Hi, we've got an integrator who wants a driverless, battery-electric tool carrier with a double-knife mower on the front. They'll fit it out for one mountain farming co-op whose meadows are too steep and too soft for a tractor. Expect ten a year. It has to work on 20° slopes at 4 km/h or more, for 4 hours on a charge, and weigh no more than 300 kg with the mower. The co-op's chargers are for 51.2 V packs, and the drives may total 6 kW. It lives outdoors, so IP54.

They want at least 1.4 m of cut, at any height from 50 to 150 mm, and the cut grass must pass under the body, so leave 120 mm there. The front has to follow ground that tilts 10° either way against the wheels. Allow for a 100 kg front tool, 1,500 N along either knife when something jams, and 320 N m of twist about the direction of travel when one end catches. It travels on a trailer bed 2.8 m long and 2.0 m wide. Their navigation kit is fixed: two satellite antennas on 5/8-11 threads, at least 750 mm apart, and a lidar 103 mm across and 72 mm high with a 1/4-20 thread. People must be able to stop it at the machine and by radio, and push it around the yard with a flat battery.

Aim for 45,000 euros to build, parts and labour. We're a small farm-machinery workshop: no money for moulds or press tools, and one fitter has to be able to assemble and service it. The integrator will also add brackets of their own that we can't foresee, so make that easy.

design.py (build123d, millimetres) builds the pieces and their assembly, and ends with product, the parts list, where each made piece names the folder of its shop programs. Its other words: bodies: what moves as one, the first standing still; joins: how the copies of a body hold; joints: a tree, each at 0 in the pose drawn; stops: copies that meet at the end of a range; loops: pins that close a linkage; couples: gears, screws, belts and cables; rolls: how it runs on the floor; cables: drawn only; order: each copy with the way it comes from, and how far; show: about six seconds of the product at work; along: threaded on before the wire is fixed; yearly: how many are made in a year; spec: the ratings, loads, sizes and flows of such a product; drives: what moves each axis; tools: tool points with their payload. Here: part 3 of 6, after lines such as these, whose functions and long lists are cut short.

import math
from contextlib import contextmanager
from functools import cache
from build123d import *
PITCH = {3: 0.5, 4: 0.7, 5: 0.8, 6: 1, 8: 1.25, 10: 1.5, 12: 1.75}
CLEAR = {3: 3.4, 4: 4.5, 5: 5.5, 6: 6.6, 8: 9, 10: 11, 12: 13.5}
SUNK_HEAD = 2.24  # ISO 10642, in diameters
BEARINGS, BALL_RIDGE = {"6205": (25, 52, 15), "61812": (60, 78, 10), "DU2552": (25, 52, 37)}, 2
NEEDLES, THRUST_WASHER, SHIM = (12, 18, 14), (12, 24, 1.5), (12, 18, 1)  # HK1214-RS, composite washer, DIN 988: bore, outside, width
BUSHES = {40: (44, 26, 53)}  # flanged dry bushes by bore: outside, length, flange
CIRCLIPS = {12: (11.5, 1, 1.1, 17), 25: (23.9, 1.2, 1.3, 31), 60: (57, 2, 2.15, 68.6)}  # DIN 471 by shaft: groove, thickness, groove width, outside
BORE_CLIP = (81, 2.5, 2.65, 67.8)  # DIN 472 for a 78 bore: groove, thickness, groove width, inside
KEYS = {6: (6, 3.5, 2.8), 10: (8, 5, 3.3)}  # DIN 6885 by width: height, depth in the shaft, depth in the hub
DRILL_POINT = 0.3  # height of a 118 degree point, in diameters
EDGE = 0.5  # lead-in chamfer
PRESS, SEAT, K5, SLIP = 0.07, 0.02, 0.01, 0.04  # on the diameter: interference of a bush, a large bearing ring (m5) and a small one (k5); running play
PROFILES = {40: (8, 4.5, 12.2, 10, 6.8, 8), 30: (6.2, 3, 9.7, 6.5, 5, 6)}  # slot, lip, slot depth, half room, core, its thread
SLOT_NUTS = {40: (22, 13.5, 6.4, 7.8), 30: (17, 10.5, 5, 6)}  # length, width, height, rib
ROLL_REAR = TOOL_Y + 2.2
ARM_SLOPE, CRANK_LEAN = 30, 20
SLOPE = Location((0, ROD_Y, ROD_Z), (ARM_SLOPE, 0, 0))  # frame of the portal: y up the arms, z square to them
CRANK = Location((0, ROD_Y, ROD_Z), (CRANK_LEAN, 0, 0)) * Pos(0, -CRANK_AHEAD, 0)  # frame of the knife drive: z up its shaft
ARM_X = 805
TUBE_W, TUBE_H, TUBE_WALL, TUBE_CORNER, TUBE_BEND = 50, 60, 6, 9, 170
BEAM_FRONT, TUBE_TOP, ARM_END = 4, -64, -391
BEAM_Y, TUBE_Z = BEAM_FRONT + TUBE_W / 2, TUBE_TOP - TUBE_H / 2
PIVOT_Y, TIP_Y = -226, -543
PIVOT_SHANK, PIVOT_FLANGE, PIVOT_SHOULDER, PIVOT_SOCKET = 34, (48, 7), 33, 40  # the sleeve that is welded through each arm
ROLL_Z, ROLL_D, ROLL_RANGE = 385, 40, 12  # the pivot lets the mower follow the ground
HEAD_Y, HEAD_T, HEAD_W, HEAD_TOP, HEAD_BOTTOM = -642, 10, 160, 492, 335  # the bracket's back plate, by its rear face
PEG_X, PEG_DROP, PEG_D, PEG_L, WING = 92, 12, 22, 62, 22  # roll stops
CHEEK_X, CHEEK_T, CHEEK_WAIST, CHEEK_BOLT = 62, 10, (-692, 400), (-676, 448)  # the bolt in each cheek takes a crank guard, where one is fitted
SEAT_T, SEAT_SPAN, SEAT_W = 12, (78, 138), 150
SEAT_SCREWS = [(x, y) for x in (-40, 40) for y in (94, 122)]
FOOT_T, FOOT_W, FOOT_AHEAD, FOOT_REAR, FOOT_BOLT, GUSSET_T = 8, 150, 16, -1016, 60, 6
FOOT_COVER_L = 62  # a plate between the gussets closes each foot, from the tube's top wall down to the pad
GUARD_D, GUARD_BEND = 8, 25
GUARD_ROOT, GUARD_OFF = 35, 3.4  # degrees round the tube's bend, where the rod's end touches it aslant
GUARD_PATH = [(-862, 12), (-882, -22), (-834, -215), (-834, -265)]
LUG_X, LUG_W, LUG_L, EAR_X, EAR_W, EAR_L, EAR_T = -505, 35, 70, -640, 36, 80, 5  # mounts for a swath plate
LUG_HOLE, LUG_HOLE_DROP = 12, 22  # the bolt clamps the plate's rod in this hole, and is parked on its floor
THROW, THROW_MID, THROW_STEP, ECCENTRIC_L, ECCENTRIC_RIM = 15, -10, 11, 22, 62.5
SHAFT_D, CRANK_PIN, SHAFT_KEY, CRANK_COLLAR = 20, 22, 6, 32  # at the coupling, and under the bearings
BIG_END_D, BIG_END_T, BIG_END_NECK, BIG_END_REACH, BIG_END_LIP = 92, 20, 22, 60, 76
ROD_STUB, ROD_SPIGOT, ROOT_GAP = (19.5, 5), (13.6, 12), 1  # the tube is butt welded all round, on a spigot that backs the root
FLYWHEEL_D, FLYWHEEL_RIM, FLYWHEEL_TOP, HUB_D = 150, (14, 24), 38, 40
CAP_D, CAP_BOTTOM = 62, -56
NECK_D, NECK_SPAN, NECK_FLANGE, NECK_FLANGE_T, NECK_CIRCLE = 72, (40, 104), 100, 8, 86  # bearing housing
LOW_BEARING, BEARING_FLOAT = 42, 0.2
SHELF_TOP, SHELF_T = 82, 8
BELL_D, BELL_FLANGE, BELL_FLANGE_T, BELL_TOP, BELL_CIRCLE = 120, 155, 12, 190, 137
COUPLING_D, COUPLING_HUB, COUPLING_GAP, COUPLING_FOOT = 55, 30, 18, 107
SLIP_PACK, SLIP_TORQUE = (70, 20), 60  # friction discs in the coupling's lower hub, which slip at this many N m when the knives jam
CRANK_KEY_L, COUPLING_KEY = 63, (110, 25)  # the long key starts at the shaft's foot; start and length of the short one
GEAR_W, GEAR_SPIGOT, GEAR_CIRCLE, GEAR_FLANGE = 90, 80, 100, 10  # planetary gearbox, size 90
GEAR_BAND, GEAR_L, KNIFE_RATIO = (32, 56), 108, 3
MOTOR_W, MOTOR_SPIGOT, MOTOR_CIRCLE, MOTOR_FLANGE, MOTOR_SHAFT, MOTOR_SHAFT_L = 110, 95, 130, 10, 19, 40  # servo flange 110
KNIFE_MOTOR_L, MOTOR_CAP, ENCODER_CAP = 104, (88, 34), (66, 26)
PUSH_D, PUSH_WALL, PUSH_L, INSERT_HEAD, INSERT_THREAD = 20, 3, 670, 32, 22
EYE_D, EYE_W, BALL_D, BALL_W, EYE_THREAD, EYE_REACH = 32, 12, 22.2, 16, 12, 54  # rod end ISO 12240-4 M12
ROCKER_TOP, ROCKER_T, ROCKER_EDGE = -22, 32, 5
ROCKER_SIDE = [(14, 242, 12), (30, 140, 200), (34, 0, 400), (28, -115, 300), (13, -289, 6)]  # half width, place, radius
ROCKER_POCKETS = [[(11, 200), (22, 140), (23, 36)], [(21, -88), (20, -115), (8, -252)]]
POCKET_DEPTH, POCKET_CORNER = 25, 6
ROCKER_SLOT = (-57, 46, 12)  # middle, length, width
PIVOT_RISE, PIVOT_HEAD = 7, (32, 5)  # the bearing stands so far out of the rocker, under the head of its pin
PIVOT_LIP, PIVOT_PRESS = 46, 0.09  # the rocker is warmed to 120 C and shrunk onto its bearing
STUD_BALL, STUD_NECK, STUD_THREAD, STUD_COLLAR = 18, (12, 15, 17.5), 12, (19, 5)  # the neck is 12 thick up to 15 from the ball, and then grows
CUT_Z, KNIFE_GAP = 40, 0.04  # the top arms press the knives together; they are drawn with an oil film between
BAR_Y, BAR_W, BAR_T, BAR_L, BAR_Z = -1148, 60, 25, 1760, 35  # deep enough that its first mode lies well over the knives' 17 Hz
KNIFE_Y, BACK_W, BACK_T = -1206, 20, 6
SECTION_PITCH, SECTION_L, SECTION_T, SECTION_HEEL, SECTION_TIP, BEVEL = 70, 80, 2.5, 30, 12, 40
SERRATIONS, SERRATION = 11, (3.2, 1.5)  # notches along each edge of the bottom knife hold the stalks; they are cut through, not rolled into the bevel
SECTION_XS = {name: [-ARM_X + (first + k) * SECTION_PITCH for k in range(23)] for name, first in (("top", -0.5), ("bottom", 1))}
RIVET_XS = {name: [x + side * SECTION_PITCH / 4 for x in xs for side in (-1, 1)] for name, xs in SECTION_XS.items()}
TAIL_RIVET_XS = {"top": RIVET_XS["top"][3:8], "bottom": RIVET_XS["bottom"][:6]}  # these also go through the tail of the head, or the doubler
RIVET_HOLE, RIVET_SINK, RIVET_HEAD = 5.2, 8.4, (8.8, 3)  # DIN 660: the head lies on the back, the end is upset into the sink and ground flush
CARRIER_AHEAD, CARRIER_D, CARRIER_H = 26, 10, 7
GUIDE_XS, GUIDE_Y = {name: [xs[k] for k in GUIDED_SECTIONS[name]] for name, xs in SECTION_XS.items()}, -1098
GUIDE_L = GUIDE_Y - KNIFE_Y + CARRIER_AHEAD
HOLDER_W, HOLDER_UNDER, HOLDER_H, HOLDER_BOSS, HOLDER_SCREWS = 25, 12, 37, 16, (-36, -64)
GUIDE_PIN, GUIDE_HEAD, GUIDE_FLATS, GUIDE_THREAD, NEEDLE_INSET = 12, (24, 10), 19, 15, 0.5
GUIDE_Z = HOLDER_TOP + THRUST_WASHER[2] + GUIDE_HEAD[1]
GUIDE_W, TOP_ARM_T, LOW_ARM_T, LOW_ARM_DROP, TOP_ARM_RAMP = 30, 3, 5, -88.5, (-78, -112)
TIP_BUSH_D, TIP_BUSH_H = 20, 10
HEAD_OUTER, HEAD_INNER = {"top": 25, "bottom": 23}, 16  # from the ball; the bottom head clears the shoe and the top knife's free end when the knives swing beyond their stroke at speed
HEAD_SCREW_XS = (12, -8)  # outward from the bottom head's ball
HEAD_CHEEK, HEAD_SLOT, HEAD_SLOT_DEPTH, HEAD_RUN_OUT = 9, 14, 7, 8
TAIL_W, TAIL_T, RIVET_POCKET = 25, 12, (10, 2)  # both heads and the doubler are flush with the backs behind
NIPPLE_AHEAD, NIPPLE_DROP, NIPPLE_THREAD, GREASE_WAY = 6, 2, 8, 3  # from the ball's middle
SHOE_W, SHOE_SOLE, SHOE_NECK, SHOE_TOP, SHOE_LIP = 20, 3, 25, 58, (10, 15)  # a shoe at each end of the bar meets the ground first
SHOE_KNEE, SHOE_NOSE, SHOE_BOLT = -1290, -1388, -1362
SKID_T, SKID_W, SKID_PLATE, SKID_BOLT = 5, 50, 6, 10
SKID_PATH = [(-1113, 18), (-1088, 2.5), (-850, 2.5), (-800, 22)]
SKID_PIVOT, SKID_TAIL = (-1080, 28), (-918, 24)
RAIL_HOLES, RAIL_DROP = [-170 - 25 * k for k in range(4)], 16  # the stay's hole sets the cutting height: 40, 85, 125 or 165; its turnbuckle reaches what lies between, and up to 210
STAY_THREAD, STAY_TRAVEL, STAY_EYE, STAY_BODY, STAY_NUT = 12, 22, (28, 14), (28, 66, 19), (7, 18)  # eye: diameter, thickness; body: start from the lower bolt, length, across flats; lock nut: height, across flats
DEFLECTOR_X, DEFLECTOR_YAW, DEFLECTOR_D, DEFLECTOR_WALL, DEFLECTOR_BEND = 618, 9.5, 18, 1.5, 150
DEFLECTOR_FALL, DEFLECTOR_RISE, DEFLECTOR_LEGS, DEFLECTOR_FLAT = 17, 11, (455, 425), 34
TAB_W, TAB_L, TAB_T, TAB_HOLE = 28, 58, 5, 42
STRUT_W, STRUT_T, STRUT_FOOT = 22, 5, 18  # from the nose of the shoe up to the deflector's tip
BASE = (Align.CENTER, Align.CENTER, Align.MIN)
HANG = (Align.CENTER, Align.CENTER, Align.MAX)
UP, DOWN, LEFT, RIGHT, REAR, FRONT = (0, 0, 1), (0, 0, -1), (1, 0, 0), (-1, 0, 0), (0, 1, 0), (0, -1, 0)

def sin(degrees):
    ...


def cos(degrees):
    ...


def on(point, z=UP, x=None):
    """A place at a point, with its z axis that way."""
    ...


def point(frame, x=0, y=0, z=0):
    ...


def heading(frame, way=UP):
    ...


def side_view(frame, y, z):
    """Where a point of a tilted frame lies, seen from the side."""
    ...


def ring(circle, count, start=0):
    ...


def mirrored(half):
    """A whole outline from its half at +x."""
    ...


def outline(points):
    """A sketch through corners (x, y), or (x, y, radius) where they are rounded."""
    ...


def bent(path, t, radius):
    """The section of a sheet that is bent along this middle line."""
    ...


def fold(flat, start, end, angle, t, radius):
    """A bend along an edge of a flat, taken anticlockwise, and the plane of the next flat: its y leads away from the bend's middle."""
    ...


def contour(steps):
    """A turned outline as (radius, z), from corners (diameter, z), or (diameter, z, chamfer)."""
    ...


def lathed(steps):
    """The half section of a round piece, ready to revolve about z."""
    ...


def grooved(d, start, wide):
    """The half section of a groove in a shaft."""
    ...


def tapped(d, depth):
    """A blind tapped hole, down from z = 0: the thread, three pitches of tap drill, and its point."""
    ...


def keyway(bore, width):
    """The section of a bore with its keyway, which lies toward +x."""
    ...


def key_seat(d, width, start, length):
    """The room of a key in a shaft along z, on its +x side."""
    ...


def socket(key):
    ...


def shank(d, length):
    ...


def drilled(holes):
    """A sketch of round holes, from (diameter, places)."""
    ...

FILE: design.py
def make_head_cheek():
    seat, back = SHELF_TOP - SHELF_T - SEAT_T, HEAD_Y - HEAD_T
    nose, beam_rear = side_view(CRANK, SEAT_SPAN[0], seat), side_view(SLOPE, BEAM_FRONT + TUBE_W, TUBE_TOP)
    top = nose[1] + (back - nose[0]) * math.tan(math.radians(CRANK_LEAN))
    with BuildPart() as cheek:
        with BuildSketch():
            add(outline([side_view(SLOPE, BEAM_FRONT + 2 * TUBE_CORNER, TUBE_TOP), beam_rear, side_view(SLOPE, BEAM_FRONT + TUBE_W, TUBE_TOP - 40), (back, HEAD_BOTTOM - 15), (back, top), nose, (*CHEEK_WAIST, 80)]))
            add(drilled([(8, [CHEEK_BOLT])]), mode=Mode.SUBTRACT)
        extrude(amount=CHEEK_T)
    return cheek.part


def make_head_seat():
    with BuildPart() as seat:
        with BuildSketch():
            with Locations((0, sum(SEAT_SPAN) / 2)):
                RectangleRounded(SEAT_W, SEAT_SPAN[1] - SEAT_SPAN[0], 5)
            with Locations(*SEAT_SCREWS):
                Circle(10 / 2, mode=Mode.SUBTRACT)
        extrude(amount=SEAT_T)
    return seat.part


ROLL_L, ROLL_THREAD = ROLL_REAR - HEAD_Y, 28
ROLL_PIN = [(0, -HEAD_T - 6), (ROLL_D, -HEAD_T - 6, 1), (ROLL_D, 0), (54, 0, EDGE), (54, 3.8, EDGE), (ROLL_D - SLIP, 3.8), (ROLL_D - SLIP, ROLL_L, 1), (0, ROLL_L)]


def make_roll_pin():
    with BuildPart() as pin:
        revolve(lathed(ROLL_PIN), Axis.Z)
        add(Pos(0, 0, ROLL_L) * tapped(12, ROLL_THREAD), mode=Mode.SUBTRACT)
    return pin.part


def make_stop_peg():
    with BuildPart() as peg:
        Cylinder(PEG_D / 2, PEG_L + HEAD_T, align=BASE)
    return peg.part


PIVOT_BORE, PIVOT_SEAT, PIVOT_W = BEARINGS["DU2552"]
PIVOT_FOOT = ROCKER_TOP + PIVOT_RISE - PIVOT_W - TUBE_TOP  # the bearing's underside, over the tube
PIVOT_SLEEVE = [(0, 1 - TUBE_H), (PIVOT_SHANK - 0.2, 1 - TUBE_H, EDGE), (PIVOT_SHANK - 0.2, 0), (PIVOT_FLANGE[0], 0, EDGE), (*PIVOT_FLANGE, 1), (PIVOT_SHOULDER, PIVOT_FLANGE[1]),
                (PIVOT_SHOULDER, PIVOT_FOOT, 0.3), (0, PIVOT_FOOT)]
PIVOT_PILOT, PIVOT_THREAD = PIVOT_BORE - 0.5, 61  # the drill that goes before the reamer; the depth to which the M10 below is tapped
PIVOT_JOURNAL, PIVOT_L = PIVOT_BORE - 0.02, PIVOT_W + PIVOT_SOCKET - 2
PIVOT_PIN = [(CLEAR[10], -PIVOT_L), (PIVOT_JOURNAL, -PIVOT_L, 1), (PIVOT_JOURNAL, 0), (PIVOT_HEAD[0], 0, 0.3), (*PIVOT_HEAD, 1.5), (CLEAR[10], PIVOT_HEAD[1])]
PIVOT_RELIEF = (PIVOT_BORE - 0.6, -2, 2)  # for the grinding wheel: diameter, start, width


def make_pivot_sleeve():
    floor = PIVOT_FOOT - PIVOT_SOCKET
    with BuildPart() as sleeve:
        revolve(lathed(PIVOT_SLEEVE), Axis.Z)
        revolve(lathed([(0, PIVOT_FOOT), (PIVOT_BORE, PIVOT_FOOT), (PIVOT_BORE, floor), (PIVOT_PILOT, floor), (0, floor - DRILL_POINT * PIVOT_PILOT)]), Axis.Z, mode=Mode.SUBTRACT)
        add(Pos(0, 0, PIVOT_FOOT) * tapped(10, PIVOT_THREAD), mode=Mode.SUBTRACT)
    return sleeve.part


def make_pivot_pin():
    """One screw draws it into its sleeve and clamps the bearing, so it can be changed."""
    with BuildPart() as pin:
        revolve(lathed(PIVOT_PIN), Axis.Z)
        revolve(grooved(*PIVOT_RELIEF), Axis.Z, mode=Mode.SUBTRACT)
    return pin.part


def make_foot_pad():
    with BuildPart() as pad:
        with BuildSketch():
            add(outline(mirrored([(FOOT_W / 2, BAR_Y - FOOT_AHEAD, 6), (FOOT_W / 2, BAR_Y + BAR_W / 2, 20), (TUBE_W / 2 + 18, FOOT_REAR, 8)])))
            with Locations((-FOOT_BOLT, BAR_Y), (FOOT_BOLT, BAR_Y)):
                Circle(CLEAR[10] / 2, mode=Mode.SUBTRACT)
        extrude(amount=FOOT_T)
    return pad.part


def make_foot_gusset():
    pad, top, low = BAR_Z + BAR_T + FOOT_T, TUBE_TOP - 10, TUBE_TOP - TUBE_H + 10
    toe = side_view(SLOPE, ARM_END - 60, top)
    with BuildPart() as gusset:
        with BuildSketch():
            add(outline([(toe[0], pad), (FOOT_REAR - 8, pad), (*side_view(SLOPE, ARM_END + 60, low), 6), (*side_view(SLOPE, ARM_END + 60, top), 6), (*toe, 4)]))
        extrude(amount=GUSSET_T)
    return gusset.part


def make_foot_cover():
    """It takes the bar's side pull into the tube, which drains past its lower corners."""
    with BuildPart() as cover:
        Box(TUBE_W, FOOT_COVER_L, GUSSET_T, align=(Align.CENTER, Align.MAX, Align.MIN))
    return cover.part


GUARD_WAY = [(TUBE_BEND - ARM_X - (TUBE_BEND + TUBE_W / 2 + GUARD_OFF) * sin(GUARD_ROOT), BEAM_Y - TUBE_BEND + (TUBE_BEND + TUBE_W / 2 + GUARD_OFF) * cos(GUARD_ROOT)), *GUARD_PATH]


def make_corner_guard():
    with BuildPart() as guard:
        with BuildLine() as path:
            FilletPolyline(*GUARD_WAY, radius=GUARD_BEND)
        with BuildSketch(Plane(GUARD_WAY[0], z_dir=Vector(GUARD_WAY[1]) - Vector(GUARD_WAY[0]))):
            Circle(GUARD_D / 2)
        sweep(path=path.line)
    return guard.part


def make_plate_lug():
    with BuildPart() as lug:
        Box(LUG_W, 25, LUG_L, align=BASE)
        with Locations(on((0, 0, LUG_L - LUG_HOLE_DROP), LEFT)):
            Hole(LUG_HOLE / 2)
        with Locations((0, 0, LUG_L)):
            Hole(10 / 2, LUG_HOLE_DROP)
    return lug.part


def make_plate_ear():
    with BuildPart() as ear:
        with BuildSketch():
            add(outline(mirrored([(EAR_W / 2, 0, 2), (EAR_W / 2, EAR_L, EAR_W / 2 - 1)])))
        extrude(amount=EAR_T)
    return ear.part


# ---------------------------------------------------------------- grass deflectors, drawn in their upright plane: y runs forward from the beam
BEAM_FACE = Vector(0, cos(ARM_SLOPE), -sin(ARM_SLOPE)).rotate(Axis.Z, -DEFLECTOR_YAW).rotate(Axis.X, DEFLECTOR_FALL)  # which way the beam faces, seen from a tab
DEFLECTOR_ROOT = point(SLOPE, 0, BEAM_FRONT + BEAM_FACE.Z * TAB_T / 2, TUBE_TOP - 11)
TAB = Location((0, 0, DEFLECTOR_ROOT.Z), (-DEFLECTOR_FALL, 0, 0))
DEFLECTOR_START = TAB * Pos(0, TAB_HOLE - DEFLECTOR_FLAT / 2, TAB_T / 2 + DEFLECTOR_WALL)
DEFLECTOR_END = DEFLECTOR_START * Pos(0, DEFLECTOR_LEGS[0], 0) * Rot(DEFLECTOR_FALL + DEFLECTOR_RISE, 0, 0) * Pos(0, DEFLECTOR_LEGS[1], 0)
SHOE_X = ARM_X + FOOT_BOLT
STRUT_ROOT = Vector(DEFLECTOR_X - SHOE_X, DEFLECTOR_ROOT.Y - SHOE_BOLT).rotate(Axis.Z, -DEFLECTOR_YAW)  # the left shoe's bolt, from that deflector's plane

def make_deflector_tab():
    skew = TAB_W / 2 * BEAM_FACE.X / BEAM_FACE.Y
    with BuildPart() as tab:
        with BuildSketch():
            add(outline([(-TAB_W / 2, -skew), (TAB_W / 2, skew), (TAB_W / 2, TAB_L, 4), (-TAB_W / 2, TAB_L, 4)]))
            with Locations((0, TAB_HOLE)):
                Circle(CLEAR[8] / 2, mode=Mode.SUBTRACT)
        extrude(amount=TAB_T / 2, both=True)
    return tab.part


def make_deflector():
    knee, end = Vector(0, DEFLECTOR_LEGS[0], 0), DEFLECTOR_START.inverse() * DEFLECTOR_END
    wide, taper = math.pi * (DEFLECTOR_D - DEFLECTOR_WALL) / 2 + DEFLECTOR_WALL, 1.2 * DEFLECTOR_D
    round_from = DEFLECTOR_FLAT + taper
    with BuildPart() as flat:  # an end, pressed shut
        with BuildSketch(Plane.XZ):
            SlotOverall(wide, 2 * DEFLECTOR_WALL)
        extrude(amount=-DEFLECTOR_FLAT)
        with BuildSketch(Plane.XZ.offset(-DEFLECTOR_FLAT)):
            SlotOverall(wide, 2 * DEFLECTOR_WALL)
        with BuildSketch(Plane.XZ.offset(-round_from)):
            Circle(DEFLECTOR_D / 2)
        loft()
        with Locations((0, DEFLECTOR_FLAT / 2)):
            Hole(CLEAR[8] / 2)
    with BuildPart() as rod:
        with BuildLine() as path:
            FilletPolyline((0, round_from, 0), knee, point(end, 0, -round_from, 0), radius=DEFLECTOR_BEND)
        with BuildSketch(Plane.XZ.offset(-round_from)):
            Circle(DEFLECTOR_D / 2)
            Circle(DEFLECTOR_D / 2 - DEFLECTOR_WALL, mode=Mode.SUBTRACT)
        sweep(path=path.line)
        with Locations(Pos(), end * Rot(0, 0, 180)):
            add(flat.part)
    return rod.part


def deflector_strut():
    """The left one: two square bends, and between them a leg that runs aslant from the shoe to the deflector's plane."""
    t, half, under = STRUT_T, STRUT_W / 2, -DEFLECTOR_WALL - STRUT_T / 2
    (x, y, _), tip = STRUT_ROOT, DEFLECTOR_FLAT - 3
    leg = Vector(side_view(DEFLECTOR_END, -tip, under)) - Vector(y + STRUT_FOOT, SHOE_TOP + t / 2)
    rise = math.degrees(math.atan2(leg.Y, leg.X))
    low, high = (1.5 * t * math.tan(math.radians(angle / 2)) for angle in (rise, rise - DEFLECTOR_RISE))
    knee, length, foot = y + STRUT_FOOT - low, leg.length - low - high, Plane.XY.offset(SHOE_TOP)
    first, slope = fold(foot, (x + half, knee), (x - half, knee), rise, t, t)
    second, top = fold(slope, (half - x, length), (-half - x, length), DEFLECTOR_RISE - rise, t, t)
    with BuildPart() as strut:
        with BuildSketch(foot):
            add(outline([(x - half, y - 14, 5), (x + half, y - 14, 5), (x + half, knee), (x - half, knee)]))
            add(drilled([(CLEAR[8], [(x, y)])]), mode=Mode.SUBTRACT)
        extrude(amount=t)
        add(first)
        extrude(slope * outline([(-half, 0), (half, 0), (half, 12, 10), (half - x, length - 12, 10), (half - x, length), (-half - x, length), (-half - x, length - 12, 10), (-half, 12, 10)]), t, dir=slope.z_dir)
        add(second)
        with BuildSketch(top):
            add(outline(mirrored([(half, 0), (half, tip - high, 5)])))
            add(drilled([(CLEAR[8], [(0, tip - high - DEFLECTOR_FLAT / 2)])]), mode=Mode.SUBTRACT)
        extrude(amount=t)
    return strut.part


def make_left_deflector_strut():
    return deflector_strut()


def make_right_deflector_strut():
    with BuildPart() as strut:
        add(mirror(deflector_strut(), Plane.YZ, mode=Mode.PRIVATE))
    return strut.part


def make_bar_shoe():
    """Seen from the side. Two lips embrace the bar; the neck passes under the knives, and the nose rises ahead of them."""
    front, rear, (wide, high) = BAR_Y - BAR_W / 2 - 0.3, BAR_Y + BAR_W / 2 + 0.3, SHOE_LIP
    sole = [(rear + wide, BAR_Z + high, 3), (rear + wide, SHOE_SOLE + 12, 10), (rear - wide, SHOE_SOLE, 20), (SHOE_KNEE, SHOE_SOLE, 120), (SHOE_NOSE, SHOE_TOP - 12, 5)]
    top = [(SHOE_NOSE, SHOE_TOP, 4), (SHOE_BOLT + 22, SHOE_TOP, 20), (SHOE_KNEE - 5, SHOE_NECK, 20), (front - wide - 4, SHOE_NECK, 10), (front - wide, BAR_Z + high, 3)]
    with BuildPart() as shoe:
        extrude(outline([*sole, *top, (front, BAR_Z + high), (front, BAR_Z), (rear, BAR_Z), (rear, BAR_Z + high)][::-1]), SHOE_W / 2, both=True)
        add(on((BAR_Y, BAR_Z, 0), REAR) * tapped(10, 20), mode=Mode.SUBTRACT)
        add(on((SHOE_BOLT, SHOE_TOP, 0), REAR) * tapped(8, 13), mode=Mode.SUBTRACT)
    return shoe.part


# ---------------------------------------------------------------- skids
STAY_TOP = side_view(SLOPE, RAIL_HOLES[0], TUBE_TOP - TUBE_H - RAIL_DROP)
STAY_L = math.dist(STAY_TOP, SKID_TAIL)


def make_skid_rail():
    with BuildPart() as rail:
        with BuildSketch():
            add(outline([(RAIL_HOLES[0] + 20, 0), (RAIL_HOLES[-1] - 20, 0), (RAIL_HOLES[-1] - 20, -2 * RAIL_DROP, 12), (RAIL_HOLES[0] + 20, -2 * RAIL_DROP, 12)]))
            with Locations(*[(y, -RAIL_DROP) for y in RAIL_HOLES]):
                Circle(CLEAR[SKID_BOLT] / 2, mode=Mode.SUBTRACT)
        extrude(amount=SKID_PLATE)
    return rail.part


def make_skid_lug():
    top = BAR_Z + BAR_T - SKID_PIVOT[1]
    with BuildPart() as lug:
        with BuildSketch():
            add(outline(mirrored([(16, -15, 13), (26, top)])))
            Circle(CLEAR[SKID_BOLT] / 2, mode=Mode.SUBTRACT)
        extrude(amount=SKID_PLATE)
    return lug.part


def make_skid_web():
    (front, high), (rear, low) = SKID_PIVOT, SKID_TAIL
    with BuildPart() as web:
        with BuildSketch():
            add(outline([(front - 2, SKID_T), (SKID_PATH[2][0] - 6, SKID_T), (SKID_PATH[2][0] - 6, low - 6, 4), (rear + 10, low + 16, 20), (front - 16, high + 16, 12), (front - 16, high - 8, 6)]))
            with Locations(SKID_PIVOT, SKID_TAIL):
                Circle(CLEAR[SKID_BOLT] / 2, mode=Mode.SUBTRACT)
        extrude(amount=SKID_PLATE)
    return web.part


def make_skid_sole():
    with BuildPart() as sole:
        extrude(Plane.YZ * bent(SKID_PATH, SKID_T, 2 * SKID_T), SKID_W / 2, both=True)
    return sole.part


def make_skid_stay():
    """A turnbuckle at its shortest, with its upper eye at +x. Its body keeps clear of the rail and the web beside it."""
    (across, t), (start, length, flats), (high, nut_flats) = STAY_EYE, STAY_BODY, STAY_NUT
    with BuildPart() as stay:
        with BuildSketch():
            with Locations((-STAY_L / 2, 0), (STAY_L / 2, 0)):
                Circle(across / 2)
                Circle(CLEAR[SKID_BOLT] / 2, mode=Mode.SUBTRACT)
        extrude(amount=t)
        with Locations(on((10 - STAY_L / 2, 0, t / 2), LEFT)):
            Cylinder(STAY_THREAD / 2, STAY_L - 20, align=BASE)
        with Locations(on((start - STAY_L / 2, 0, t / 2), LEFT)):
            add(extrude(socket(flats), length, mode=Mode.PRIVATE))
        with Locations(on((start + length - STAY_L / 2, 0, t / 2), LEFT)):
            add(extrude(socket(nut_flats), high, mode=Mode.PRIVATE))
    return stay.part


# ================================================================ knife drive
JOURNAL, NECK_BORE, JOURNAL_W = BEARINGS["6205"]
SHAFT_FOOT, SHAFT_TOP, CLIP_Z = THROW_MID - ECCENTRIC_L + 1, COUPLING_FOOT + COUPLING_HUB - 1, NECK_SPAN[1]
CRANK_SHAFT = [(0, SHAFT_FOOT), (CRANK_PIN - 0.02, SHAFT_FOOT, EDGE), (CRANK_PIN - 0.02, FLYWHEEL_TOP), (CRANK_COLLAR, FLYWHEEL_TOP, EDGE), (CRANK_COLLAR, LOW_BEARING, EDGE), (JOURNAL + K5, LOW_BEARING),
               (JOURNAL + K5, COUPLING_FOOT, EDGE), (SHAFT_D - 0.02, COUPLING_FOOT), (SHAFT_D - 0.02, SHAFT_TOP, EDGE), (0, SHAFT_TOP)]
CRANK_GROOVES = [(CIRCLIPS[JOURNAL][0], CLIP_Z, CIRCLIPS[JOURNAL][2]), (JOURNAL - 0.6, LOW_BEARING, 2)]  # for the circlip and the grinding wheel: diameter, start, width
KEY_SEATS = [(CRANK_PIN, SHAFT_FOOT - SHAFT_KEY, CRANK_KEY_L + 1.5 * SHAFT_KEY), (SHAFT_D, *COUPLING_KEY)]  # shaft, start, length; the long one runs out at the foot
CRANK_HOUSING = [(NECK_BORE, NECK_SPAN[0], EDGE), (NECK_D, NECK_SPAN[0], 1), (NECK_D, SHELF_TOP), (NECK_FLANGE - SLIP, SHELF_TOP, EDGE), (NECK_FLANGE - SLIP, SHELF_TOP + NECK_FLANGE_T, EDGE),
                 (NECK_D - 6, SHELF_TOP + NECK_FLANGE_T), (NECK_D - 6, NECK_SPAN[1], 1), (NECK_BORE, NECK_SPAN[1], EDGE), (NECK_BORE, NECK_SPAN[1] - JOURNAL_W), (46, NECK_SPAN[1] - JOURNAL_W),
                 (46, LOW_BEARING + JOURNAL_W + BEARING_FLOAT), (NECK_BORE, LOW_BEARING + JOURNAL_W + BEARING_FLOAT)]  # H7: the outer rings aren't pressed
BELL = [(NECK_FLANGE, SHELF_TOP, EDGE), (BELL_FLANGE, SHELF_TOP, 1), (BELL_FLANGE, SHELF_TOP + BELL_FLANGE_T, 1), (BELL_D, SHELF_TOP + BELL_FLANGE_T, 1), (BELL_D, BELL_TOP, 1),
        (GEAR_SPIGOT, BELL_TOP, EDGE), (GEAR_SPIGOT, NECK_SPAN[1] + 8), (NECK_FLANGE, NECK_SPAN[1] - 2)]
FLYWHEEL = [(CRANK_PIN, THROW_MID + ECCENTRIC_L, EDGE), (HUB_D, THROW_MID + ECCENTRIC_L, EDGE), (HUB_D, FLYWHEEL_RIM[0]), (FLYWHEEL_D, FLYWHEEL_RIM[0], 1), (FLYWHEEL_D, FLYWHEEL_RIM[1]),
            (NECK_D, FLYWHEEL_TOP), (CRANK_PIN, FLYWHEEL_TOP, EDGE)]
STRAP_BORE, STRAP_SEAT, STRAP_W = BEARINGS["61812"]
STRAP_FOOT = THROW_STEP - STRAP_W / 2
ECCENTRIC = [(0, 0), (ECCENTRIC_RIM, 0, EDGE), (ECCENTRIC_RIM, STRAP_FOOT), (STRAP_BORE + K5, STRAP_FOOT), (STRAP_BORE + K5, ECCENTRIC_L, EDGE), (0, ECCENTRIC_L)]
ECCENTRIC_GROOVES = [(CIRCLIPS[STRAP_BORE][0], STRAP_FOOT + STRAP_W, CIRCLIPS[STRAP_BORE][2]), (STRAP_BORE - 0.6, STRAP_FOOT, 1.3)]
CAP_TOP = THROW_MID - ECCENTRIC_L
CRANK_CAP = [(18, CAP_BOTTOM, EDGE), (CAP_D, CAP_BOTTOM, 2), (CAP_D, CAP_TOP - 5, EDGE), (HUB_D, CAP_TOP - 5), (HUB_D, CAP_TOP, EDGE), (CLEAR[8], CAP_TOP), (CLEAR[8], CAP_TOP - 15), (18, CAP_TOP - 15)]
TUBE_START, INSERT_L = BIG_END_REACH + ROD_STUB[1] + ROOT_GAP, INSERT_HEAD + ROD_SPIGOT[1]
ROD_INSERT = [(PUSH_D, 0, EDGE), (PUSH_D, -INSERT_HEAD), (ROD_SPIGOT[0] + 0.2, -INSERT_HEAD), (ROD_SPIGOT[0] + 0.2, -INSERT_L, 0.3)]


def make_crank_shelf():
    with BuildPart() as shelf:
        with BuildSketch():
            Circle(SEAT_W / 2)
            add(outline(mirrored([(SEAT_W / 2, 0), (SEAT_W / 2, SEAT_SPAN[1], 8)])))
            Circle((NECK_D + 0.4) / 2, mode=Mode.SUBTRACT)
            for d, spots in ((CLEAR[10], SEAT_SCREWS), (5, ring(NECK_CIRCLE, 4, 45)), (6, ring(BELL_CIRCLE, 6))):
                with Locations(*spots):
                    Circle(d / 2, mode=Mode.SUBTRACT)
        extrude(amount=SHELF_T)
    return shelf.part


def make_crank_housing():
    with BuildPart() as housing:
        revolve(lathed(CRANK_HOUSING), Axis.Z)
        with Locations(*ring(NECK_CIRCLE, 4, 45)):
            Cylinder(CLEAR[5] / 2, NECK_SPAN[1], align=BASE, mode=Mode.SUBTRACT)
    return housing.part


def make_crank_shaft():
    with BuildPart() as shaft:
        revolve(lathed(CRANK_SHAFT), Axis.Z)
        for groove in CRANK_GROOVES:
            revolve(grooved(*groove), Axis.Z, mode=Mode.SUBTRACT)
        for d, start, length in KEY_SEATS:
            add(key_seat(d, SHAFT_KEY, start, length), mode=Mode.SUBTRACT)
        add(on((0, 0, SHAFT_FOOT), DOWN) * tapped(8, 18), mode=Mode.SUBTRACT)
    return shaft.part


def make_flywheel():
    with BuildPart() as wheel:
        revolve(lathed(FLYWHEEL), Axis.Z)
        extrude(keyway(CRANK_PIN, SHAFT_KEY), FLYWHEEL_TOP, mode=Mode.SUBTRACT)
    return wheel.part


def make_eccentric():
    with BuildPart() as eccentric:
        revolve(lathed(ECCENTRIC), Axis.Z)
        for groove in ECCENTRIC_GROOVES:
            revolve(grooved(*groove), Axis.Z, mode=Mode.SUBTRACT)
        extrude(Pos(0, -THROW) * keyway(CRANK_PIN, SHAFT_KEY), ECCENTRIC_L, mode=Mode.SUBTRACT)
    return eccentric.part


def make_crank_cap():
    with BuildPart() as cap:
        revolve(lathed(CRANK_CAP), Axis.Z)
    return cap.part


def make_bell():
    with BuildPart() as bell:
        revolve(lathed(BELL), Axis.Z)
        with Locations(*ring(BELL_CIRCLE, 6)):
            Cylinder(CLEAR[6] / 2, BELL_TOP, align=BASE, mode=Mode.SUBTRACT)
        with Locations(*[(x, y, BELL_TOP) for x, y in ring(GEAR_CIRCLE, 4, 45)]):
            add(tapped(6, 14), mode=Mode.SUBTRACT)
    return bell.part


def big_end_plan(reach):
    with BuildSketch() as plan:
        Circle(BIG_END_D / 2)
        Rectangle(reach, BIG_END_NECK, align=(Align.MIN, Align.CENTER))
        fillet([v for v in plan.vertices() if 0 < v.X < BIG_END_D / 2], 20)
    return plan.sketch


def make_big_end():
    """The bearing's outer ring is pressed in from above (K7), and lies between the lip and a circlip."""
    with BuildPart() as eye:
        extrude(big_end_plan(BIG_END_REACH), BIG_END_T / 2, both=True)
        with Locations(on((BIG_END_REACH, 0, 0), LEFT)):
            Cylinder(ROD_STUB[0] / 2, ROD_STUB[1], align=BASE)
            Cylinder(ROD_SPIGOT[0] / 2, ROD_STUB[1] + ROD_SPIGOT[1], align=BASE)
        with Locations((0, 0, BIG_END_T / 2)):
            CounterBoreHole(BIG_END_LIP / 2, (STRAP_SEAT - SEAT) / 2, (BIG_END_T + STRAP_W) / 2)
        with Locations((0, 0, STRAP_W / 2)):
            Cylinder(BORE_CLIP[0] / 2, BORE_CLIP[2], align=BASE, mode=Mode.SUBTRACT)
    return eye.part


def make_push_rod():
    with BuildPart() as rod:
        Cylinder(PUSH_D / 2, PUSH_L, align=BASE)
        Hole(PUSH_D / 2 - PUSH_WALL)
    return rod.part


def make_rod_insert():
    """It is drilled through, so that the tube drains after plating."""
    with BuildPart() as insert:
        revolve(lathed([(0, 0), *ROD_INSERT, (0, -INSERT_L)]), Axis.Z)
        CounterBoreHole(round(EYE_THREAD - PITCH[EYE_THREAD] + 0.01, 1) / 2, EYE_THREAD / 2, INSERT_THREAD)
    return insert.part


def make_rod_end_eye():
    with BuildPart() as eye:
        Sphere(EYE_D / 2)
        Box(EYE_D, EYE_D, EYE_W, mode=Mode.INTERSECT)
        Cylinder(EYE_THREAD / 2 - 0.01, EYE_REACH, rotation=(0, -90, 0), align=BASE)
        Sphere(BALL_D / 2 + 0.03, mode=Mode.SUBTRACT)
    return eye.part


def make_rod_end_ball():
    with BuildPart() as ball:
        Sphere(BALL_D / 2)
        Box(BALL_D, BALL_D, BALL_W, mode=Mode.INTERSECT)
        Hole(EYE_THREAD / 2 + 0.02)
    return ball.part


def make_coupling_hub():
    with BuildPart() as hub:
        Cylinder(COUPLING_D / 2, COUPLING_HUB, align=BASE)
        with Locations(*[Location((0, 0, COUPLING_HUB), (0, 0, 15 + 120 * k)) for k in range(3)]):
            Cylinder(COUPLING_D / 2, COUPLING_GAP - 2, arc_size=30, align=(Align.MIN, Align.MIN, Align.MIN))
        extrude(keyway(SHAFT_D, SHAFT_KEY), COUPLING_HUB, mode=Mode.SUBTRACT)
        with Locations((0, 0, COUPLING_HUB)):
            Cylinder(SHAFT_D / 2 + 3, COUPLING_GAP, align=BASE, mode=Mode.SUBTRACT)
    return hub.part


def make_slip_hub():
    with BuildPart() as hub:
        add(make_coupling_hub())
        revolve(lathed([(COUPLING_D - 2, 6), (SLIP_PACK[0], 6, 1), (SLIP_PACK[0], 6 + SLIP_PACK[1], 1), (COUPLING_D - 2, 6 + SLIP_PACK[1])]), Axis.Z)
    return hub.part


def make_coupling_spider():
    with BuildPart() as spider:
        Cylinder(SHAFT_D / 2 + 2.8, COUPLING_GAP, align=BASE)
        with Locations(*[Rot(0, 0, 45 + 60 * k) for k in range(6)]):
            Cylinder(COUPLING_D / 2, COUPLING_GAP, arc_size=30, align=(Align.MIN, Align.MIN, Align.MIN))
        Hole(SHAFT_D / 2 - 2)
    return spider.part


def flange_plate(width, corner):
    """A square flange with its corners cut off."""
    with BuildSketch() as sketch:
        Rectangle(width, width)
        chamfer(sketch.vertices(), corner)
    return sketch.sketch


def scalloped(width, circle, radius):
    """A square body with room for a screw's head at each corner."""
    with BuildSketch() as sketch:
        Rectangle(width, width)
        for k in range(4):
            with Locations(Rot(0, 0, 45 + 90 * k) * Pos(circle / 2 + width / 2, 0)):
                SlotCenterToCenter(width, 2 * radius, mode=Mode.SUBTRACT)
    return sketch.sketch


def motor_seat(top):
    """What a gearbox's input end leaves free for the motor: pilot, pinion and four screws."""
    with BuildPart() as seat:
        with Locations((0, 0, top)):
            Cylinder(MOTOR_SPIGOT / 2, 4, align=HANG)
            Cylinder(16.1, MOTOR_SHAFT_L + 6, align=HANG)
            with Locations(*ring(MOTOR_CIRCLE, 4, 45)):
                Cylinder(8 / 2, 18, align=HANG)
    return seat.part


def make_knife_gear_case():
    with BuildPart() as case:
        extrude(flange_plate(GEAR_W, 4), GEAR_FLANGE)
        extrude(scalloped(GEAR_W, GEAR_CIRCLE, 6.5), GEAR_BAND[0])
        Cylinder(GEAR_SPIGOT / 2 - 0.02, 4, align=HANG)
        Cylinder(36, GEAR_BAND[1], align=BASE)
        with BuildSketch(Plane.XY.offset(GEAR_BAND[1])):
            add(flange_plate(GEAR_W, 18))
        with BuildSketch(Plane.XY.offset(GEAR_BAND[1] + 16)):
            add(flange_plate(MOTOR_W, 12))
        loft()
        extrude(Pos(0, 0, GEAR_L) * flange_plate(MOTOR_W, 6), GEAR_BAND[1] + 22 - GEAR_L)
        extrude(Pos(0, 0, GEAR_BAND[1] + 16) * flange_plate(MOTOR_W, 12), 6)
        with Locations(*ring(GEAR_CIRCLE, 4, 45)):
            Cylinder(CLEAR[6] / 2, GEAR_FLANGE, align=BASE, mode=Mode.SUBTRACT)
        add(motor_seat(GEAR_L), mode=Mode.SUBTRACT)
        revolve(lathed([(0, -4), (25.2, -4), (25.2, 10), (60.2, 10), (60.2, GEAR_L - MOTOR_SHAFT_L - 6), (0, GEAR_L - MOTOR_SHAFT_L - 6)]), Axis.Z, mode=Mode.SUBTRACT)
    return case.part


def make_knife_gear_ring():
    with BuildPart() as band:
        extrude(Pos(0, 0, GEAR_BAND[0]) * scalloped(GEAR_W, GEAR_CIRCLE + 6, 9), GEAR_BAND[1] - GEAR_BAND[0])
        Hole(36)
    return band.part


def make_knife_gear_output():
    tip, collar = COUPLING_FOOT + COUPLING_HUB + COUPLING_GAP + 1 - BELL_TOP, COUPLING_FOOT + 2 * COUPLING_HUB + COUPLING_GAP - BELL_TOP
    top = GEAR_L - MOTOR_SHAFT_L - 6.1
    with BuildPart() as output:
        revolve(lathed([(0, tip), (SHAFT_D - 0.02, tip, EDGE), (SHAFT_D - 0.02, collar), (25, collar), (25, 10.1), (60, 10.1), (60, top), (0, top)]), Axis.Z)
        add(key_seat(SHAFT_D, SHAFT_KEY, tip + 2, 25))
    return output.part


def make_gear_pinion():
    """The input of a planetary gearbox, which takes the motor's keyed shaft. z = 0 is the motor's face."""
    with BuildPart() as pinion:
        with Locations((0, 0, -4)):
            Cylinder(16, MOTOR_SHAFT_L + 1.9, align=HANG)
        extrude(keyway(MOTOR_SHAFT, SHAFT_KEY), -MOTOR_SHAFT_L, mode=Mode.SUBTRACT)
    return pinion.part


def motor_body(length):
    """A ribbed servo motor's housing, from its flange at z = 0."""
    with BuildPart() as body:
        extrude(flange_plate(MOTOR_W, 6), MOTOR_FLANGE)
        with BuildSketch():
            add(scalloped(MOTOR_W, MOTOR_CIRCLE, 8.5))
        extrude(amount=length)
        with BuildSketch(Plane.XY.offset(MOTOR_FLANGE + 3)):
            with PolarLocations(MOTOR_W / 2, 4):
                with GridLocations(1, 8, 1, 8):
                    Rectangle(5, 3.5)
        extrude(amount=length - MOTOR_FLANGE - 9, mode=Mode.SUBTRACT)
        Cylinder(MOTOR_SPIGOT / 2 - 0.02, 3, align=HANG)
        with Locations(*ring(MOTOR_CIRCLE, 4, 45)):
            Cylinder(CLEAR[8] / 2, MOTOR_FLANGE, align=BASE, mode=Mode.SUBTRACT)
        revolve(lathed([(0, -3), (25.2, -3), (25.2, 16), (61, 16), (61, length - 14), (0, length - 14)]), Axis.Z, mode=Mode.SUBTRACT)
    return body.part


def motor_rotor(length):
    with BuildPart() as rotor:
        revolve(lathed([(0, -MOTOR_SHAFT_L), (MOTOR_SHAFT - 0.02, -MOTOR_SHAFT_L, EDGE), (MOTOR_SHAFT - 0.02, -4), (25, -4), (25, 16.1), (60, 16.1), (60, length - 14.1), (0, length - 14.1)]), Axis.Z)
        add(key_seat(MOTOR_SHAFT, SHAFT_KEY, 4 - MOTOR_SHAFT_L, 28))
    return rotor.part


def make_knife_motor_stator():
    with BuildPart() as stator:
        add(motor_body(KNIFE_MOTOR_L))
        with BuildSketch(Plane.XY.offset(KNIFE_MOTOR_L)):
            add(scalloped(MOTOR_CAP[0] - 8, MOTOR_CAP[0], 7))
            Circle(MOTOR_CAP[0] / 2, mode=Mode.INTERSECT)
        extrude(amount=MOTOR_CAP[1])
        with Locations((0, 0, KNIFE_MOTOR_L + MOTOR_CAP[1])):
            Cylinder(ENCODER_CAP[0] / 2, ENCODER_CAP[1], align=BASE)
        fillet(stator.edges().group_by(Axis.Z)[-1], 4)
        with Locations((-MOTOR_W / 2 + 12, 0, KNIFE_MOTOR_L)):  # terminal box
            Box(30, 52, MOTOR_CAP[1] - 4, align=BASE)
    return stator.part


def make_knife_motor_rotor():
    return motor_rotor(KNIFE_MOTOR_L)


# ================================================================ rockers
ROCKER_NOSE = ROCKER_SIDE[-1][1]
BALL_SPACER = [(12.5, 0), (24, 0, EDGE), (24, 7), (16, -ROCKER_TOP - BALL_W / 2), (12.5, -ROCKER_TOP - BALL_W / 2)]
STUD_REACH, STUD_SHANK = PIVOT_Y + ROCKER_NOSE - TIP_Y, 18


def make_rocker():
    with BuildPart() as rocker:
        extrude(outline(mirrored(ROCKER_SIDE[::-1])), -ROCKER_T)
        fillet(rocker.edges().group_by(Axis.Z)[-1], ROCKER_EDGE)
        with BuildSketch(Plane.XY.offset(-ROCKER_T)):
            for half in ROCKER_POCKETS:
                add(outline(mirrored([(x, y, POCKET_CORNER) for x, y in half[::-1]])))
        extrude(amount=POCKET_DEPTH, mode=Mode.SUBTRACT)
        with BuildSketch():
            with Locations((0, -PIVOT_Y)):
                Circle(EYE_THREAD / 2)
            with Locations((0, ROCKER_SLOT[0])):
                SlotOverall(*ROCKER_SLOT[1:], rotation=90)
        extrude(amount=-ROCKER_T, mode=Mode.SUBTRACT)
        CounterBoreHole(PIVOT_LIP / 2, (PIVOT_SEAT - PIVOT_PRESS) / 2, PIVOT_W - PIVOT_RISE)
        add(on((0, ROCKER_NOSE, -ROCKER_T / 2), FRONT) * tapped(STUD_THREAD, STUD_SHANK + 3), mode=Mode.SUBTRACT)
    return rocker.part


def make_ball_spacer():
    with BuildPart() as spacer:
        revolve(lathed(BALL_SPACER), Axis.Z)
    return spacer.part


def make_ball_stud():
    neck, slim, root = STUD_NECK
    with BuildPart() as stud:
        extrude(socket(STUD_COLLAR[0]), STUD_COLLAR[1])
        revolve(lathed([*shank(STUD_THREAD, STUD_SHANK), (root, 0), (root, STUD_COLLAR[1]), (neck, STUD_REACH - slim, 2), (neck, STUD_REACH), (0, STUD_REACH)]), Axis.Z)
        with Locations((0, 0, STUD_REACH)):
            Sphere(STUD_BALL / 2 - SLIP)
    return stud.part


# ================================================================ cutter bar
KNIFE_SIDES = {"top": 1, "bottom": -1}
GUIDES = [side * x for name, side in KNIFE_SIDES.items() for x in GUIDE_XS[name]]
GUIDE_GROOVE = -HOLDER_H - 2 * THRUST_WASHER[2] - SHIM[2] - 0.1 - CIRCLIPS[GUIDE_PIN][2]
GUIDE_PIVOT = [(0, GUIDE_GROOVE - 2), (GUIDE_PIN, GUIDE_GROOVE - 2, EDGE), (GUIDE_PIN, 0), (GUIDE_HEAD[0], 0, 0.3), (GUIDE_HEAD[0], GUIDE_HEAD[1], 0.3), (0, GUIDE_HEAD[1])]
GUIDE_GROOVES = [(CIRCLIPS[GUIDE_PIN][0], GUIDE_GROOVE, CIRCLIPS[GUIDE_PIN][2]), (GUIDE_PIN - 0.4, -1.3, 1.3)]  # for the circlip and the grinding wheel
TIP_BUSH = [(CARRIER_D + 0.2, 0), (TIP_BUSH_D, 0, EDGE), (TIP_BUSH_D, TIP_BUSH_H), (CARRIER_D + 4 + PRESS, TIP_BUSH_H), (CARRIER_D + 4 + PRESS, TIP_BUSH_H + LOW_ARM_T, 0.3), (CARRIER_D + 0.2, TIP_BUSH_H + LOW_ARM_T)]
SINK_DEPTH = (RIVET_SINK - RIVET_HOLE) / 2
SUNK_END = [(0, 0), (RIVET_SINK, 0), (RIVET_HOLE, SINK_DEPTH)]
CARRIER_STUD = [(RIVET_HOLE, SECTION_T), (CARRIER_D, SECTION_T), (CARRIER_D, SECTION_T + CARRIER_H, 1), (0, SECTION_T + CARRIER_H)]
SECTION_HOLES = [(-SECTION_PITCH / 4, 0), (SECTION_PITCH / 4, 0), (0, -CARRIER_AHEAD)]
SECTION_EDGE = [(SECTION_TIP / 2, BACK_W / 2 - SECTION_L), (SECTION_PITCH / 2 - 0.2, BACK_W / 2 - SECTION_HEEL)]
TIP_ARM, TIP_Z = PIVOT_Y - TIP_Y, point(SLOPE, 0, TIP_Y, ROCKER_TOP - ROCKER_T / 2).Z
BALL_WAY = Vector(0, cos(ARM_SLOPE) / TIP_ARM - 1 / GUIDE_L, sin(ARM_SLOPE) / TIP_ARM).normalized()  # rocker and knife swing on different arcs: the ball slides 1 mm this way in the head
BORE_TILT = math.degrees(math.asin(BALL_WAY.Z))
HEAD_SEATS = {name: CUT_Z + side * (KNIFE_GAP / 2 + SECTION_T + BACK_T) for name, side in KNIFE_SIDES.items()}  # on the top knife's back, and on the doubler
TAIL_AHEAD = (TAIL_W - BACK_W) / 2
BALL_HEIGHTS = {name: TIP_Z - z for name, z in HEAD_SEATS.items()}


def make_bar_back():
    """Each foot's inner bolt goes into the bar, and its outer one through it into the shoe."""
    with BuildPart() as bar:
        with BuildSketch():
            Rectangle(BAR_L, BAR_W)
            add(drilled([(CLEAR[8], [(x, GUIDE_Y + y - BAR_Y) for x in GUIDES for y in HOLDER_SCREWS]), (10, [(side * (ARM_X - FOOT_BOLT), 0) for side in (-1, 1)]),
                         (CLEAR[10], [(-SHOE_X, 0), (SHOE_X, 0)])]), mode=Mode.SUBTRACT)
        extrude(amount=BAR_T)
    return bar.part


def knife_strip(start, end, wide, t, rivets):
    with BuildPart() as strip:
        with BuildSketch():
            with Locations(((start + end) / 2, (BACK_W - wide) / 2)):
                RectangleRounded(end - start, wide, 2)
            add(drilled([(RIVET_HOLE, [(x, 0) for x in rivets])]), mode=Mode.SUBTRACT)
        extrude(amount=t)
    return strip.part


def knife_back(name):
    return knife_strip(SECTION_XS[name][0] - SECTION_PITCH / 2, SECTION_XS[name][-1] + SECTION_PITCH / 2, BACK_W, BACK_T, RIVET_XS[name])


def make_top_knife_back():
    return knife_back("top")


def make_bottom_knife_back():
    return knife_back("bottom")


HEAD_SCREWS = [(-ARM_X - x, -TAIL_AHEAD) for x in HEAD_SCREW_XS]


def make_knife_doubler():
    """It carries the bottom knife's head, and stiffens that knife up to its first arm."""
    xs = TAIL_RIVET_XS["bottom"]
    with BuildPart() as doubler:
        add(knife_strip(-ARM_X - HEAD_OUTER["bottom"], xs[-1] + HEAD_RUN_OUT, TAIL_W, TAIL_T, xs))
        with Locations(*[(x, y, TAIL_T) for x, y in HEAD_SCREWS]):
            CounterSinkHole(CLEAR[8] / 2, SUNK_HEAD * 8 / 2, counter_sink_angle=90)
    return doubler.part


def section_plan(notches):
    """A section's outline, with so many notches along each edge."""
    (tip, heel), (wide, deep) = [Vector(p) for p in SECTION_EDGE], SERRATION
    along = (heel - tip).normalized()
    spots = [tip + (heel - tip) * (k + 1) / (notches + 1) for k in range(notches)]
    edge = [p for at in spots for p in (at - along * wide / 2, at + Vector(-along.Y, along.X) * deep, at + along * wide / 2)]
    return outline(mirrored([(p.X, p.Y) for p in (tip, *edge, heel, Vector(heel.X, BACK_W / 2))]))


def knife_section(notches):
    """z = 0 is the face that slides on the other knife. Only the blade is hardened; the root with its holes stays tough."""
    tip, heel = SECTION_EDGE
    with BuildPart() as section:
        extrude(section_plan(notches), SECTION_T)
        for side in (-1, 1):
            along = Vector(side * (heel[0] - tip[0]), heel[1] - tip[1]).normalized()
            inward = Vector(-along.Y, along.X) * side
            split(bisect_by=Plane((side * tip[0], tip[1], 0), z_dir=inward * sin(BEVEL) - Vector(UP) * cos(BEVEL)))
        with Locations(*[on((x, y, 0), DOWN) for x, y in SECTION_HOLES]):
            CounterSinkHole(RIVET_HOLE / 2, RIVET_SINK / 2, counter_sink_angle=90)
    return section.part


def make_knife_section():
    return knife_section(0)


def make_serrated_section():
    return knife_section(SERRATIONS)


def make_knife_rivet(grip):
    """As set, and ground flush with the sliding face."""
    across, high = RIVET_HEAD
    with BuildPart() as rivet:
        with BuildSketch(Plane.XZ):
            with BuildLine():
                Polyline((0, grip + high), *contour([*SUNK_END, (RIVET_HOLE, grip), (across, grip)]))
                RadiusArc((across / 2, grip), (0, grip + high), -(across ** 2 / 4 + high ** 2) / (2 * high))
            make_face()
        revolve(axis=Axis.Z)
    return rivet.part


def make_carrier_stud():
    with BuildPart() as stud:
        revolve(lathed([*SUNK_END, *CARRIER_STUD]), Axis.Z)
    return stud.part


def knife_head_plan(name):
    """Seen from the front. The top knife's head runs on as a tail, which stiffens that knife."""
    outer, top, end = HEAD_OUTER[name], BALL_HEIGHTS[name] + HEAD_CHEEK, TAIL_RIVET_XS["top"][-1] + ARM_X + HEAD_RUN_OUT
    if name == "bottom":
        return outline([(outer, 0), (outer, top, 4), (-HEAD_INNER, top, 4), (-HEAD_INNER, 0)])
    return outline([(end, 0), (end, TAIL_T, 2), (outer + 16, TAIL_T, 12), (outer - 6, top, 6), (-outer, top, 4), (-outer, 0)])


NIPPLES = {name: on((-side * HEAD_OUTER[name], BALL_HEIGHTS[name] - NIPPLE_DROP, NIPPLE_AHEAD), (-side, 0, 0), UP) for name, side in KNIFE_SIDES.items()}
COVERED_RIVETS = [x + ARM_X for x in RIVET_XS["top"] if abs(x + ARM_X) < HEAD_OUTER["top"]]


def knife_head(name):
    """A way leads from the grease nipple at its outer end into the ball's bore."""
    wide, deep = RIVET_POCKET
    with BuildPart() as head:
        extrude(Pos(0, 0, -BACK_W / 2) * knife_head_plan(name), TAIL_W)
        with Locations(Location((0, BALL_HEIGHTS[name], 0), (-BORE_TILT, 0, 0))):
            Hole(STUD_BALL / 2)
        with Locations((0, BALL_HEIGHTS[name] + HEAD_CHEEK, 0)):  # for the ball's neck
            Box(HEAD_SLOT, 2 * HEAD_SLOT_DEPTH, 2 * TAIL_W, mode=Mode.SUBTRACT)
        with Locations(NIPPLES[name]):
            add(tapped(6, NIPPLE_THREAD), mode=Mode.SUBTRACT)
            Cylinder(GREASE_WAY / 2, HEAD_OUTER[name], align=HANG, mode=Mode.SUBTRACT)
        if name == "top":
            with Locations(*[on((x + ARM_X, 0, 0), FRONT) for x in TAIL_RIVET_XS[name]]):
                Hole(RIVET_HOLE / 2)
            with Locations(*[on((x, 0, 0), FRONT) for x in COVERED_RIVETS]):
                add(revolve(lathed([(0, 0), (wide, 0), (wide, -deep), (0, -deep - DRILL_POINT * wide)]), Axis.Z, mode=Mode.PRIVATE), mode=Mode.SUBTRACT)
        else:
            with Locations(*[on((x, 0, TAIL_AHEAD), FRONT) for x in HEAD_SCREW_XS]):
                add(tapped(8, 15), mode=Mode.SUBTRACT)
    return head.part


def make_top_knife_head():
    return knife_head("top")


def make_bottom_knife_head():
    return knife_head("bottom")

def make_guide_holder():
    """Seen from the side: x is the machine's y from the pivot, y is up from the bar's underside."""
    nose, top = BAR_Y - BAR_W / 2 - GUIDE_Y + 2, HOLDER_H - HOLDER_UNDER
    with BuildPart() as holder:
        extrude(outline([(nose, 0), (nose, 2 - HOLDER_UNDER, 4), (-HOLDER_BOSS - 8, -HOLDER_UNDER), (HOLDER_BOSS, -HOLDER_UNDER, 3), (HOLDER_BOSS, top, 3), (-HOLDER_BOSS, top, 3), (-HOLDER_BOSS, 0, 2)]), HOLDER_W / 2, both=True)
        for x, d in ((0, NEEDLES[1]), *[(x, 8) for x in HOLDER_SCREWS]):
            with Locations(on((x, 0, 0), REAR)):
                Hole(d / 2)
    return holder.part


def make_guide_pin():
    """A spanner holds it by its flats while the arm's screw is turned."""
    with BuildPart() as pin:
        revolve(lathed(GUIDE_PIVOT), Axis.Z)
        for groove in GUIDE_GROOVES:
            revolve(grooved(*groove), Axis.Z, mode=Mode.SUBTRACT)
        Box(GUIDE_FLATS, 2 * GUIDE_HEAD[0], 4 * HOLDER_H, mode=Mode.INTERSECT)
        add(Pos(0, 0, GUIDE_HEAD[1]) * tapped(8, GUIDE_THREAD), mode=Mode.SUBTRACT)
    return pin.part


def guide_arm(path, t, radius):
    """A strip from the pivot at the origin to the knife's stud, with round ends."""
    tip = path[-1][1]
    with BuildPart() as arm:
        extrude(Plane.YZ * bent([(GUIDE_W / 2, t / 2), *path, (-GUIDE_L - GUIDE_W / 2, tip)], t, radius), GUIDE_W / 2, both=True)
        with BuildSketch():
            with Locations((0, -GUIDE_L / 2)):
                SlotCenterToCenter(GUIDE_L - 1, GUIDE_W, rotation=90)
            Circle(CLEAR[8] / 2, mode=Mode.SUBTRACT)
            with Locations((0, -GUIDE_L)):
                Circle((CARRIER_D + 4) / 2, mode=Mode.SUBTRACT)
        extrude(amount=GUIDE_Z, both=True, mode=Mode.INTERSECT)
    return arm.part


def make_top_arm():
    tip = CUT_Z + KNIFE_GAP / 2 + SECTION_T + TIP_BUSH_H + TOP_ARM_T / 2 - GUIDE_Z
    return guide_arm([(TOP_ARM_RAMP[0], TOP_ARM_T / 2), (TOP_ARM_RAMP[1], tip)], TOP_ARM_T, 5 * TOP_ARM_T)


def make_bottom_arm():
    tip = CUT_Z - KNIFE_GAP / 2 - SECTION_T - TIP_BUSH_H - LOW_ARM_T / 2 - GUIDE_Z
    return guide_arm([(LOW_ARM_DROP, LOW_ARM_T / 2), (LOW_ARM_DROP, tip)], LOW_ARM_T, 1.5 * LOW_ARM_T)


def make_tip_bush():
    with BuildPart() as bush:
        revolve(lathed(TIP_BUSH), Axis.Z)
    return bush.part


# ================================================================ what goes where, in the order of assembly
# Screws and studs in tapped holes of the mower, the drives and the hubs go in with thread locker, which no join names
SPECS, places, bodies, joins, order = {}, {}, {"chassis": []}, [], []
bench = [(order, "chassis")]
ZINC, INOX, ALU, WHITE, DARK, BRASSY = "zinc steel", "stainless steel", "aluminium", "white paint", "#2b2d31 paint", "#b89a4a zinc steel"
S235, S355, CRMO, A304, A5052, A6061, A6063 = "mild steel S235", "structural steel S355", "alloy steel 42CrMo4", "stainless steel 304", "aluminium 5052-H32", "aluminium 6061-T6", "aluminium 6063-T6"
CASE_STEEL = "case-hardening steel 16MnCr5"


def thread(d, start, end, male=False, pitch=None):
    return {"male": male, "d": d, "pitch": pitch or PITCH[d], "from": list(start), "to": list(end)}


def threads_at(d, spots, top, bottom):
    return [thread(d, (x, y, top), (x, y, bottom)) for x, y in spots]


def made(material, finish, *names, **more):
    for name in names:
        SPECS[name] = {"folder": name.lower().replace(" ", "_"), "material": material, "finish": finish, **more}


def bought(name, what, material=None, finish=None, grams=None, **more):
    SPECS[name] = {key: value for key, value in {"bought": what, "material": material, "finish": finish, "grams": grams, **more}.items() if value}
    return name


def copy(piece, spot, body=None):
    places.setdefault(piece, []).append(spot)
    name = f"{piece}-{len(places[piece])}"
    bodies.setdefault(body or bench[-1][1], []).append(name)
    return name


def step(names, way, travel=60, **how):
    bench[-1][0].append({"put": names, **(how or {"from": [round(v, 6) for v in way], "travel": travel})})
    return names


def put(piece, *spots, way=None, travel=60, body=None, out=None, **how):
    """Copies of a piece, each brought in along its own z or from the way that is given; out is a move that leads from there into the open."""
    names, batches = [copy(piece, spot, body) for spot in spots], {}
    for name, spot in zip(names, spots):
        batches.setdefault(tuple(round(v, 6) for v in (way or heading(spot))), []).append(name)
    for direction, batch in batches.items():
        step(batch, direction, travel, **({"path": [[v * travel for v in direction], list(out)]} if out else how))
    return names


def put_unit(parts, way, travel=60):
    """The parts (piece, place, body) of one bought unit, in one step."""
    return step([copy(*part) for part in parts], way, travel)


@contextmanager
def aside(name, way, travel=100, body=None, **how):
    """What is put inside is built on the bench, and then brought in as one."""
    bench.append(([], body or bench[-1][1]))
    yield
    order.append({"group": name, "steps": bench.pop()[0]})
    step(["@" + name], way, travel, **how)


def join(kind, names, others):
    joins.extend([a, b, kind] for a in names for b in others)


def fasten(kind, d, length, *spots, **how):
    standard = {"Cap screw": "ISO4762", "Button screw": "ISO7380", "Sunk screw": "ISO10642", "Hex bolt": "ISO4017", "Stud": "ROD"}[kind]
    return put(bought(f"{kind} M{d}x{length}", f"{standard} M{d}x{length}"), *spots, **{"travel": length + 3, **how})


def nuts(d, *spots, plain=False, **how):
    return put(bought(f"Nut M{d}", f"ISO4032 M{d}") if plain else bought(f"Lock nut M{d}", f"ISO7040 M{d}"), *spots, **{"travel": 25, **how})


def clinch(d, sheet, *spots, **how):
    join("press", sheet, put(bought(f"Clinch nut M{d}", f"CLINCH M{d}"), *spots, **(how or {"travel": 10})))


def over(frame, spots, z=0):
    return [frame * Pos(x, y, z) for x, y in spots]


FLIP = Rot(180, 0, 0)


def slot_nuts(size, d, along, *spots):
    """Nuts for screws at these (point on the profile's face, its normal), slid in along the slot, the furthest first."""
    length, _, high, _ = SLOT_NUTS[size]
    piece = bought(f"Slot nut {size} M{d}", f"T-slot nut for profile, slot {round(PROFILES[size][0])}, M{d}, steel", "mild steel", ZINC, 14 if size == 40 else 6, threads=threads_at(d, [(0, 0)], 1.2, -high))
    for at, normal in sorted(spots, key=lambda spot: Vector(spot[0]).dot(Vector(along))):
        put(piece, on(at, normal, along) * Pos(0, 0, -PROFILES[size][1]), way=along, travel=1000)


def bearing(size, spot, way, inner, outer):
    bore, outside, wide = BEARINGS[size]
    kind, grams = {"6205": ("deep groove ball bearing 6205-2RS C3", (40, 88)), "61812": ("deep groove ball bearing 61812-2RS C3", (38, 72)),
                   "DU2552": ("sealed double-row taper roller hub bearing DU25520037, preset", (110, 250))}[size]
    data = f"{kind}, {bore} x {outside} x {wide}", "bearing steel 100Cr6", "ground steel"
    return put_unit([(bought(f"Bearing {size} inner", *data, grams[0]), spot, inner), (bought(f"Bearing {size} outer", *data, grams[1]), spot, outer)], way, wide + 25)


def glands(wall, *spots, out=None):
    put("Cable gland", *spots, travel=15)
    put("Gland nut", *[spot * FLIP * Pos(0, 0, wall) for spot in spots], travel=30 if out else 10, out=out)


def key(width, length, frame, d, start, form="A"):
    piece = bought(f"Key {width}x{length}", f"parallel key DIN6885 {form} {width} x {KEYS[width][0]} x {length}, steel C45", "steel C45", "steel")
    return put(piece, frame * on((d / 2 - KEYS[width][1], 0, start + length / 2), LEFT, UP), travel=12)


def circlip(shaft, spot):
    groove, t, wide, _ = CIRCLIPS[shaft]
    return put(bought(f"Circlip {shaft}", f"shaft circlip DIN 471 {shaft} x {t}, groove {groove} x {wide}", "spring steel", "blackened steel", flexible=True), spot, travel=45)


def dry_bush(bore, *spots):
    outside, length, flange = BUSHES[bore]
    return put(bought(f"Dry bush {bore}", f"flanged composite bush {bore} x {outside} x {length}, flange {flange}", "steel with bronze and PTFE lining", "bronze"), *spots, travel=length + 3)
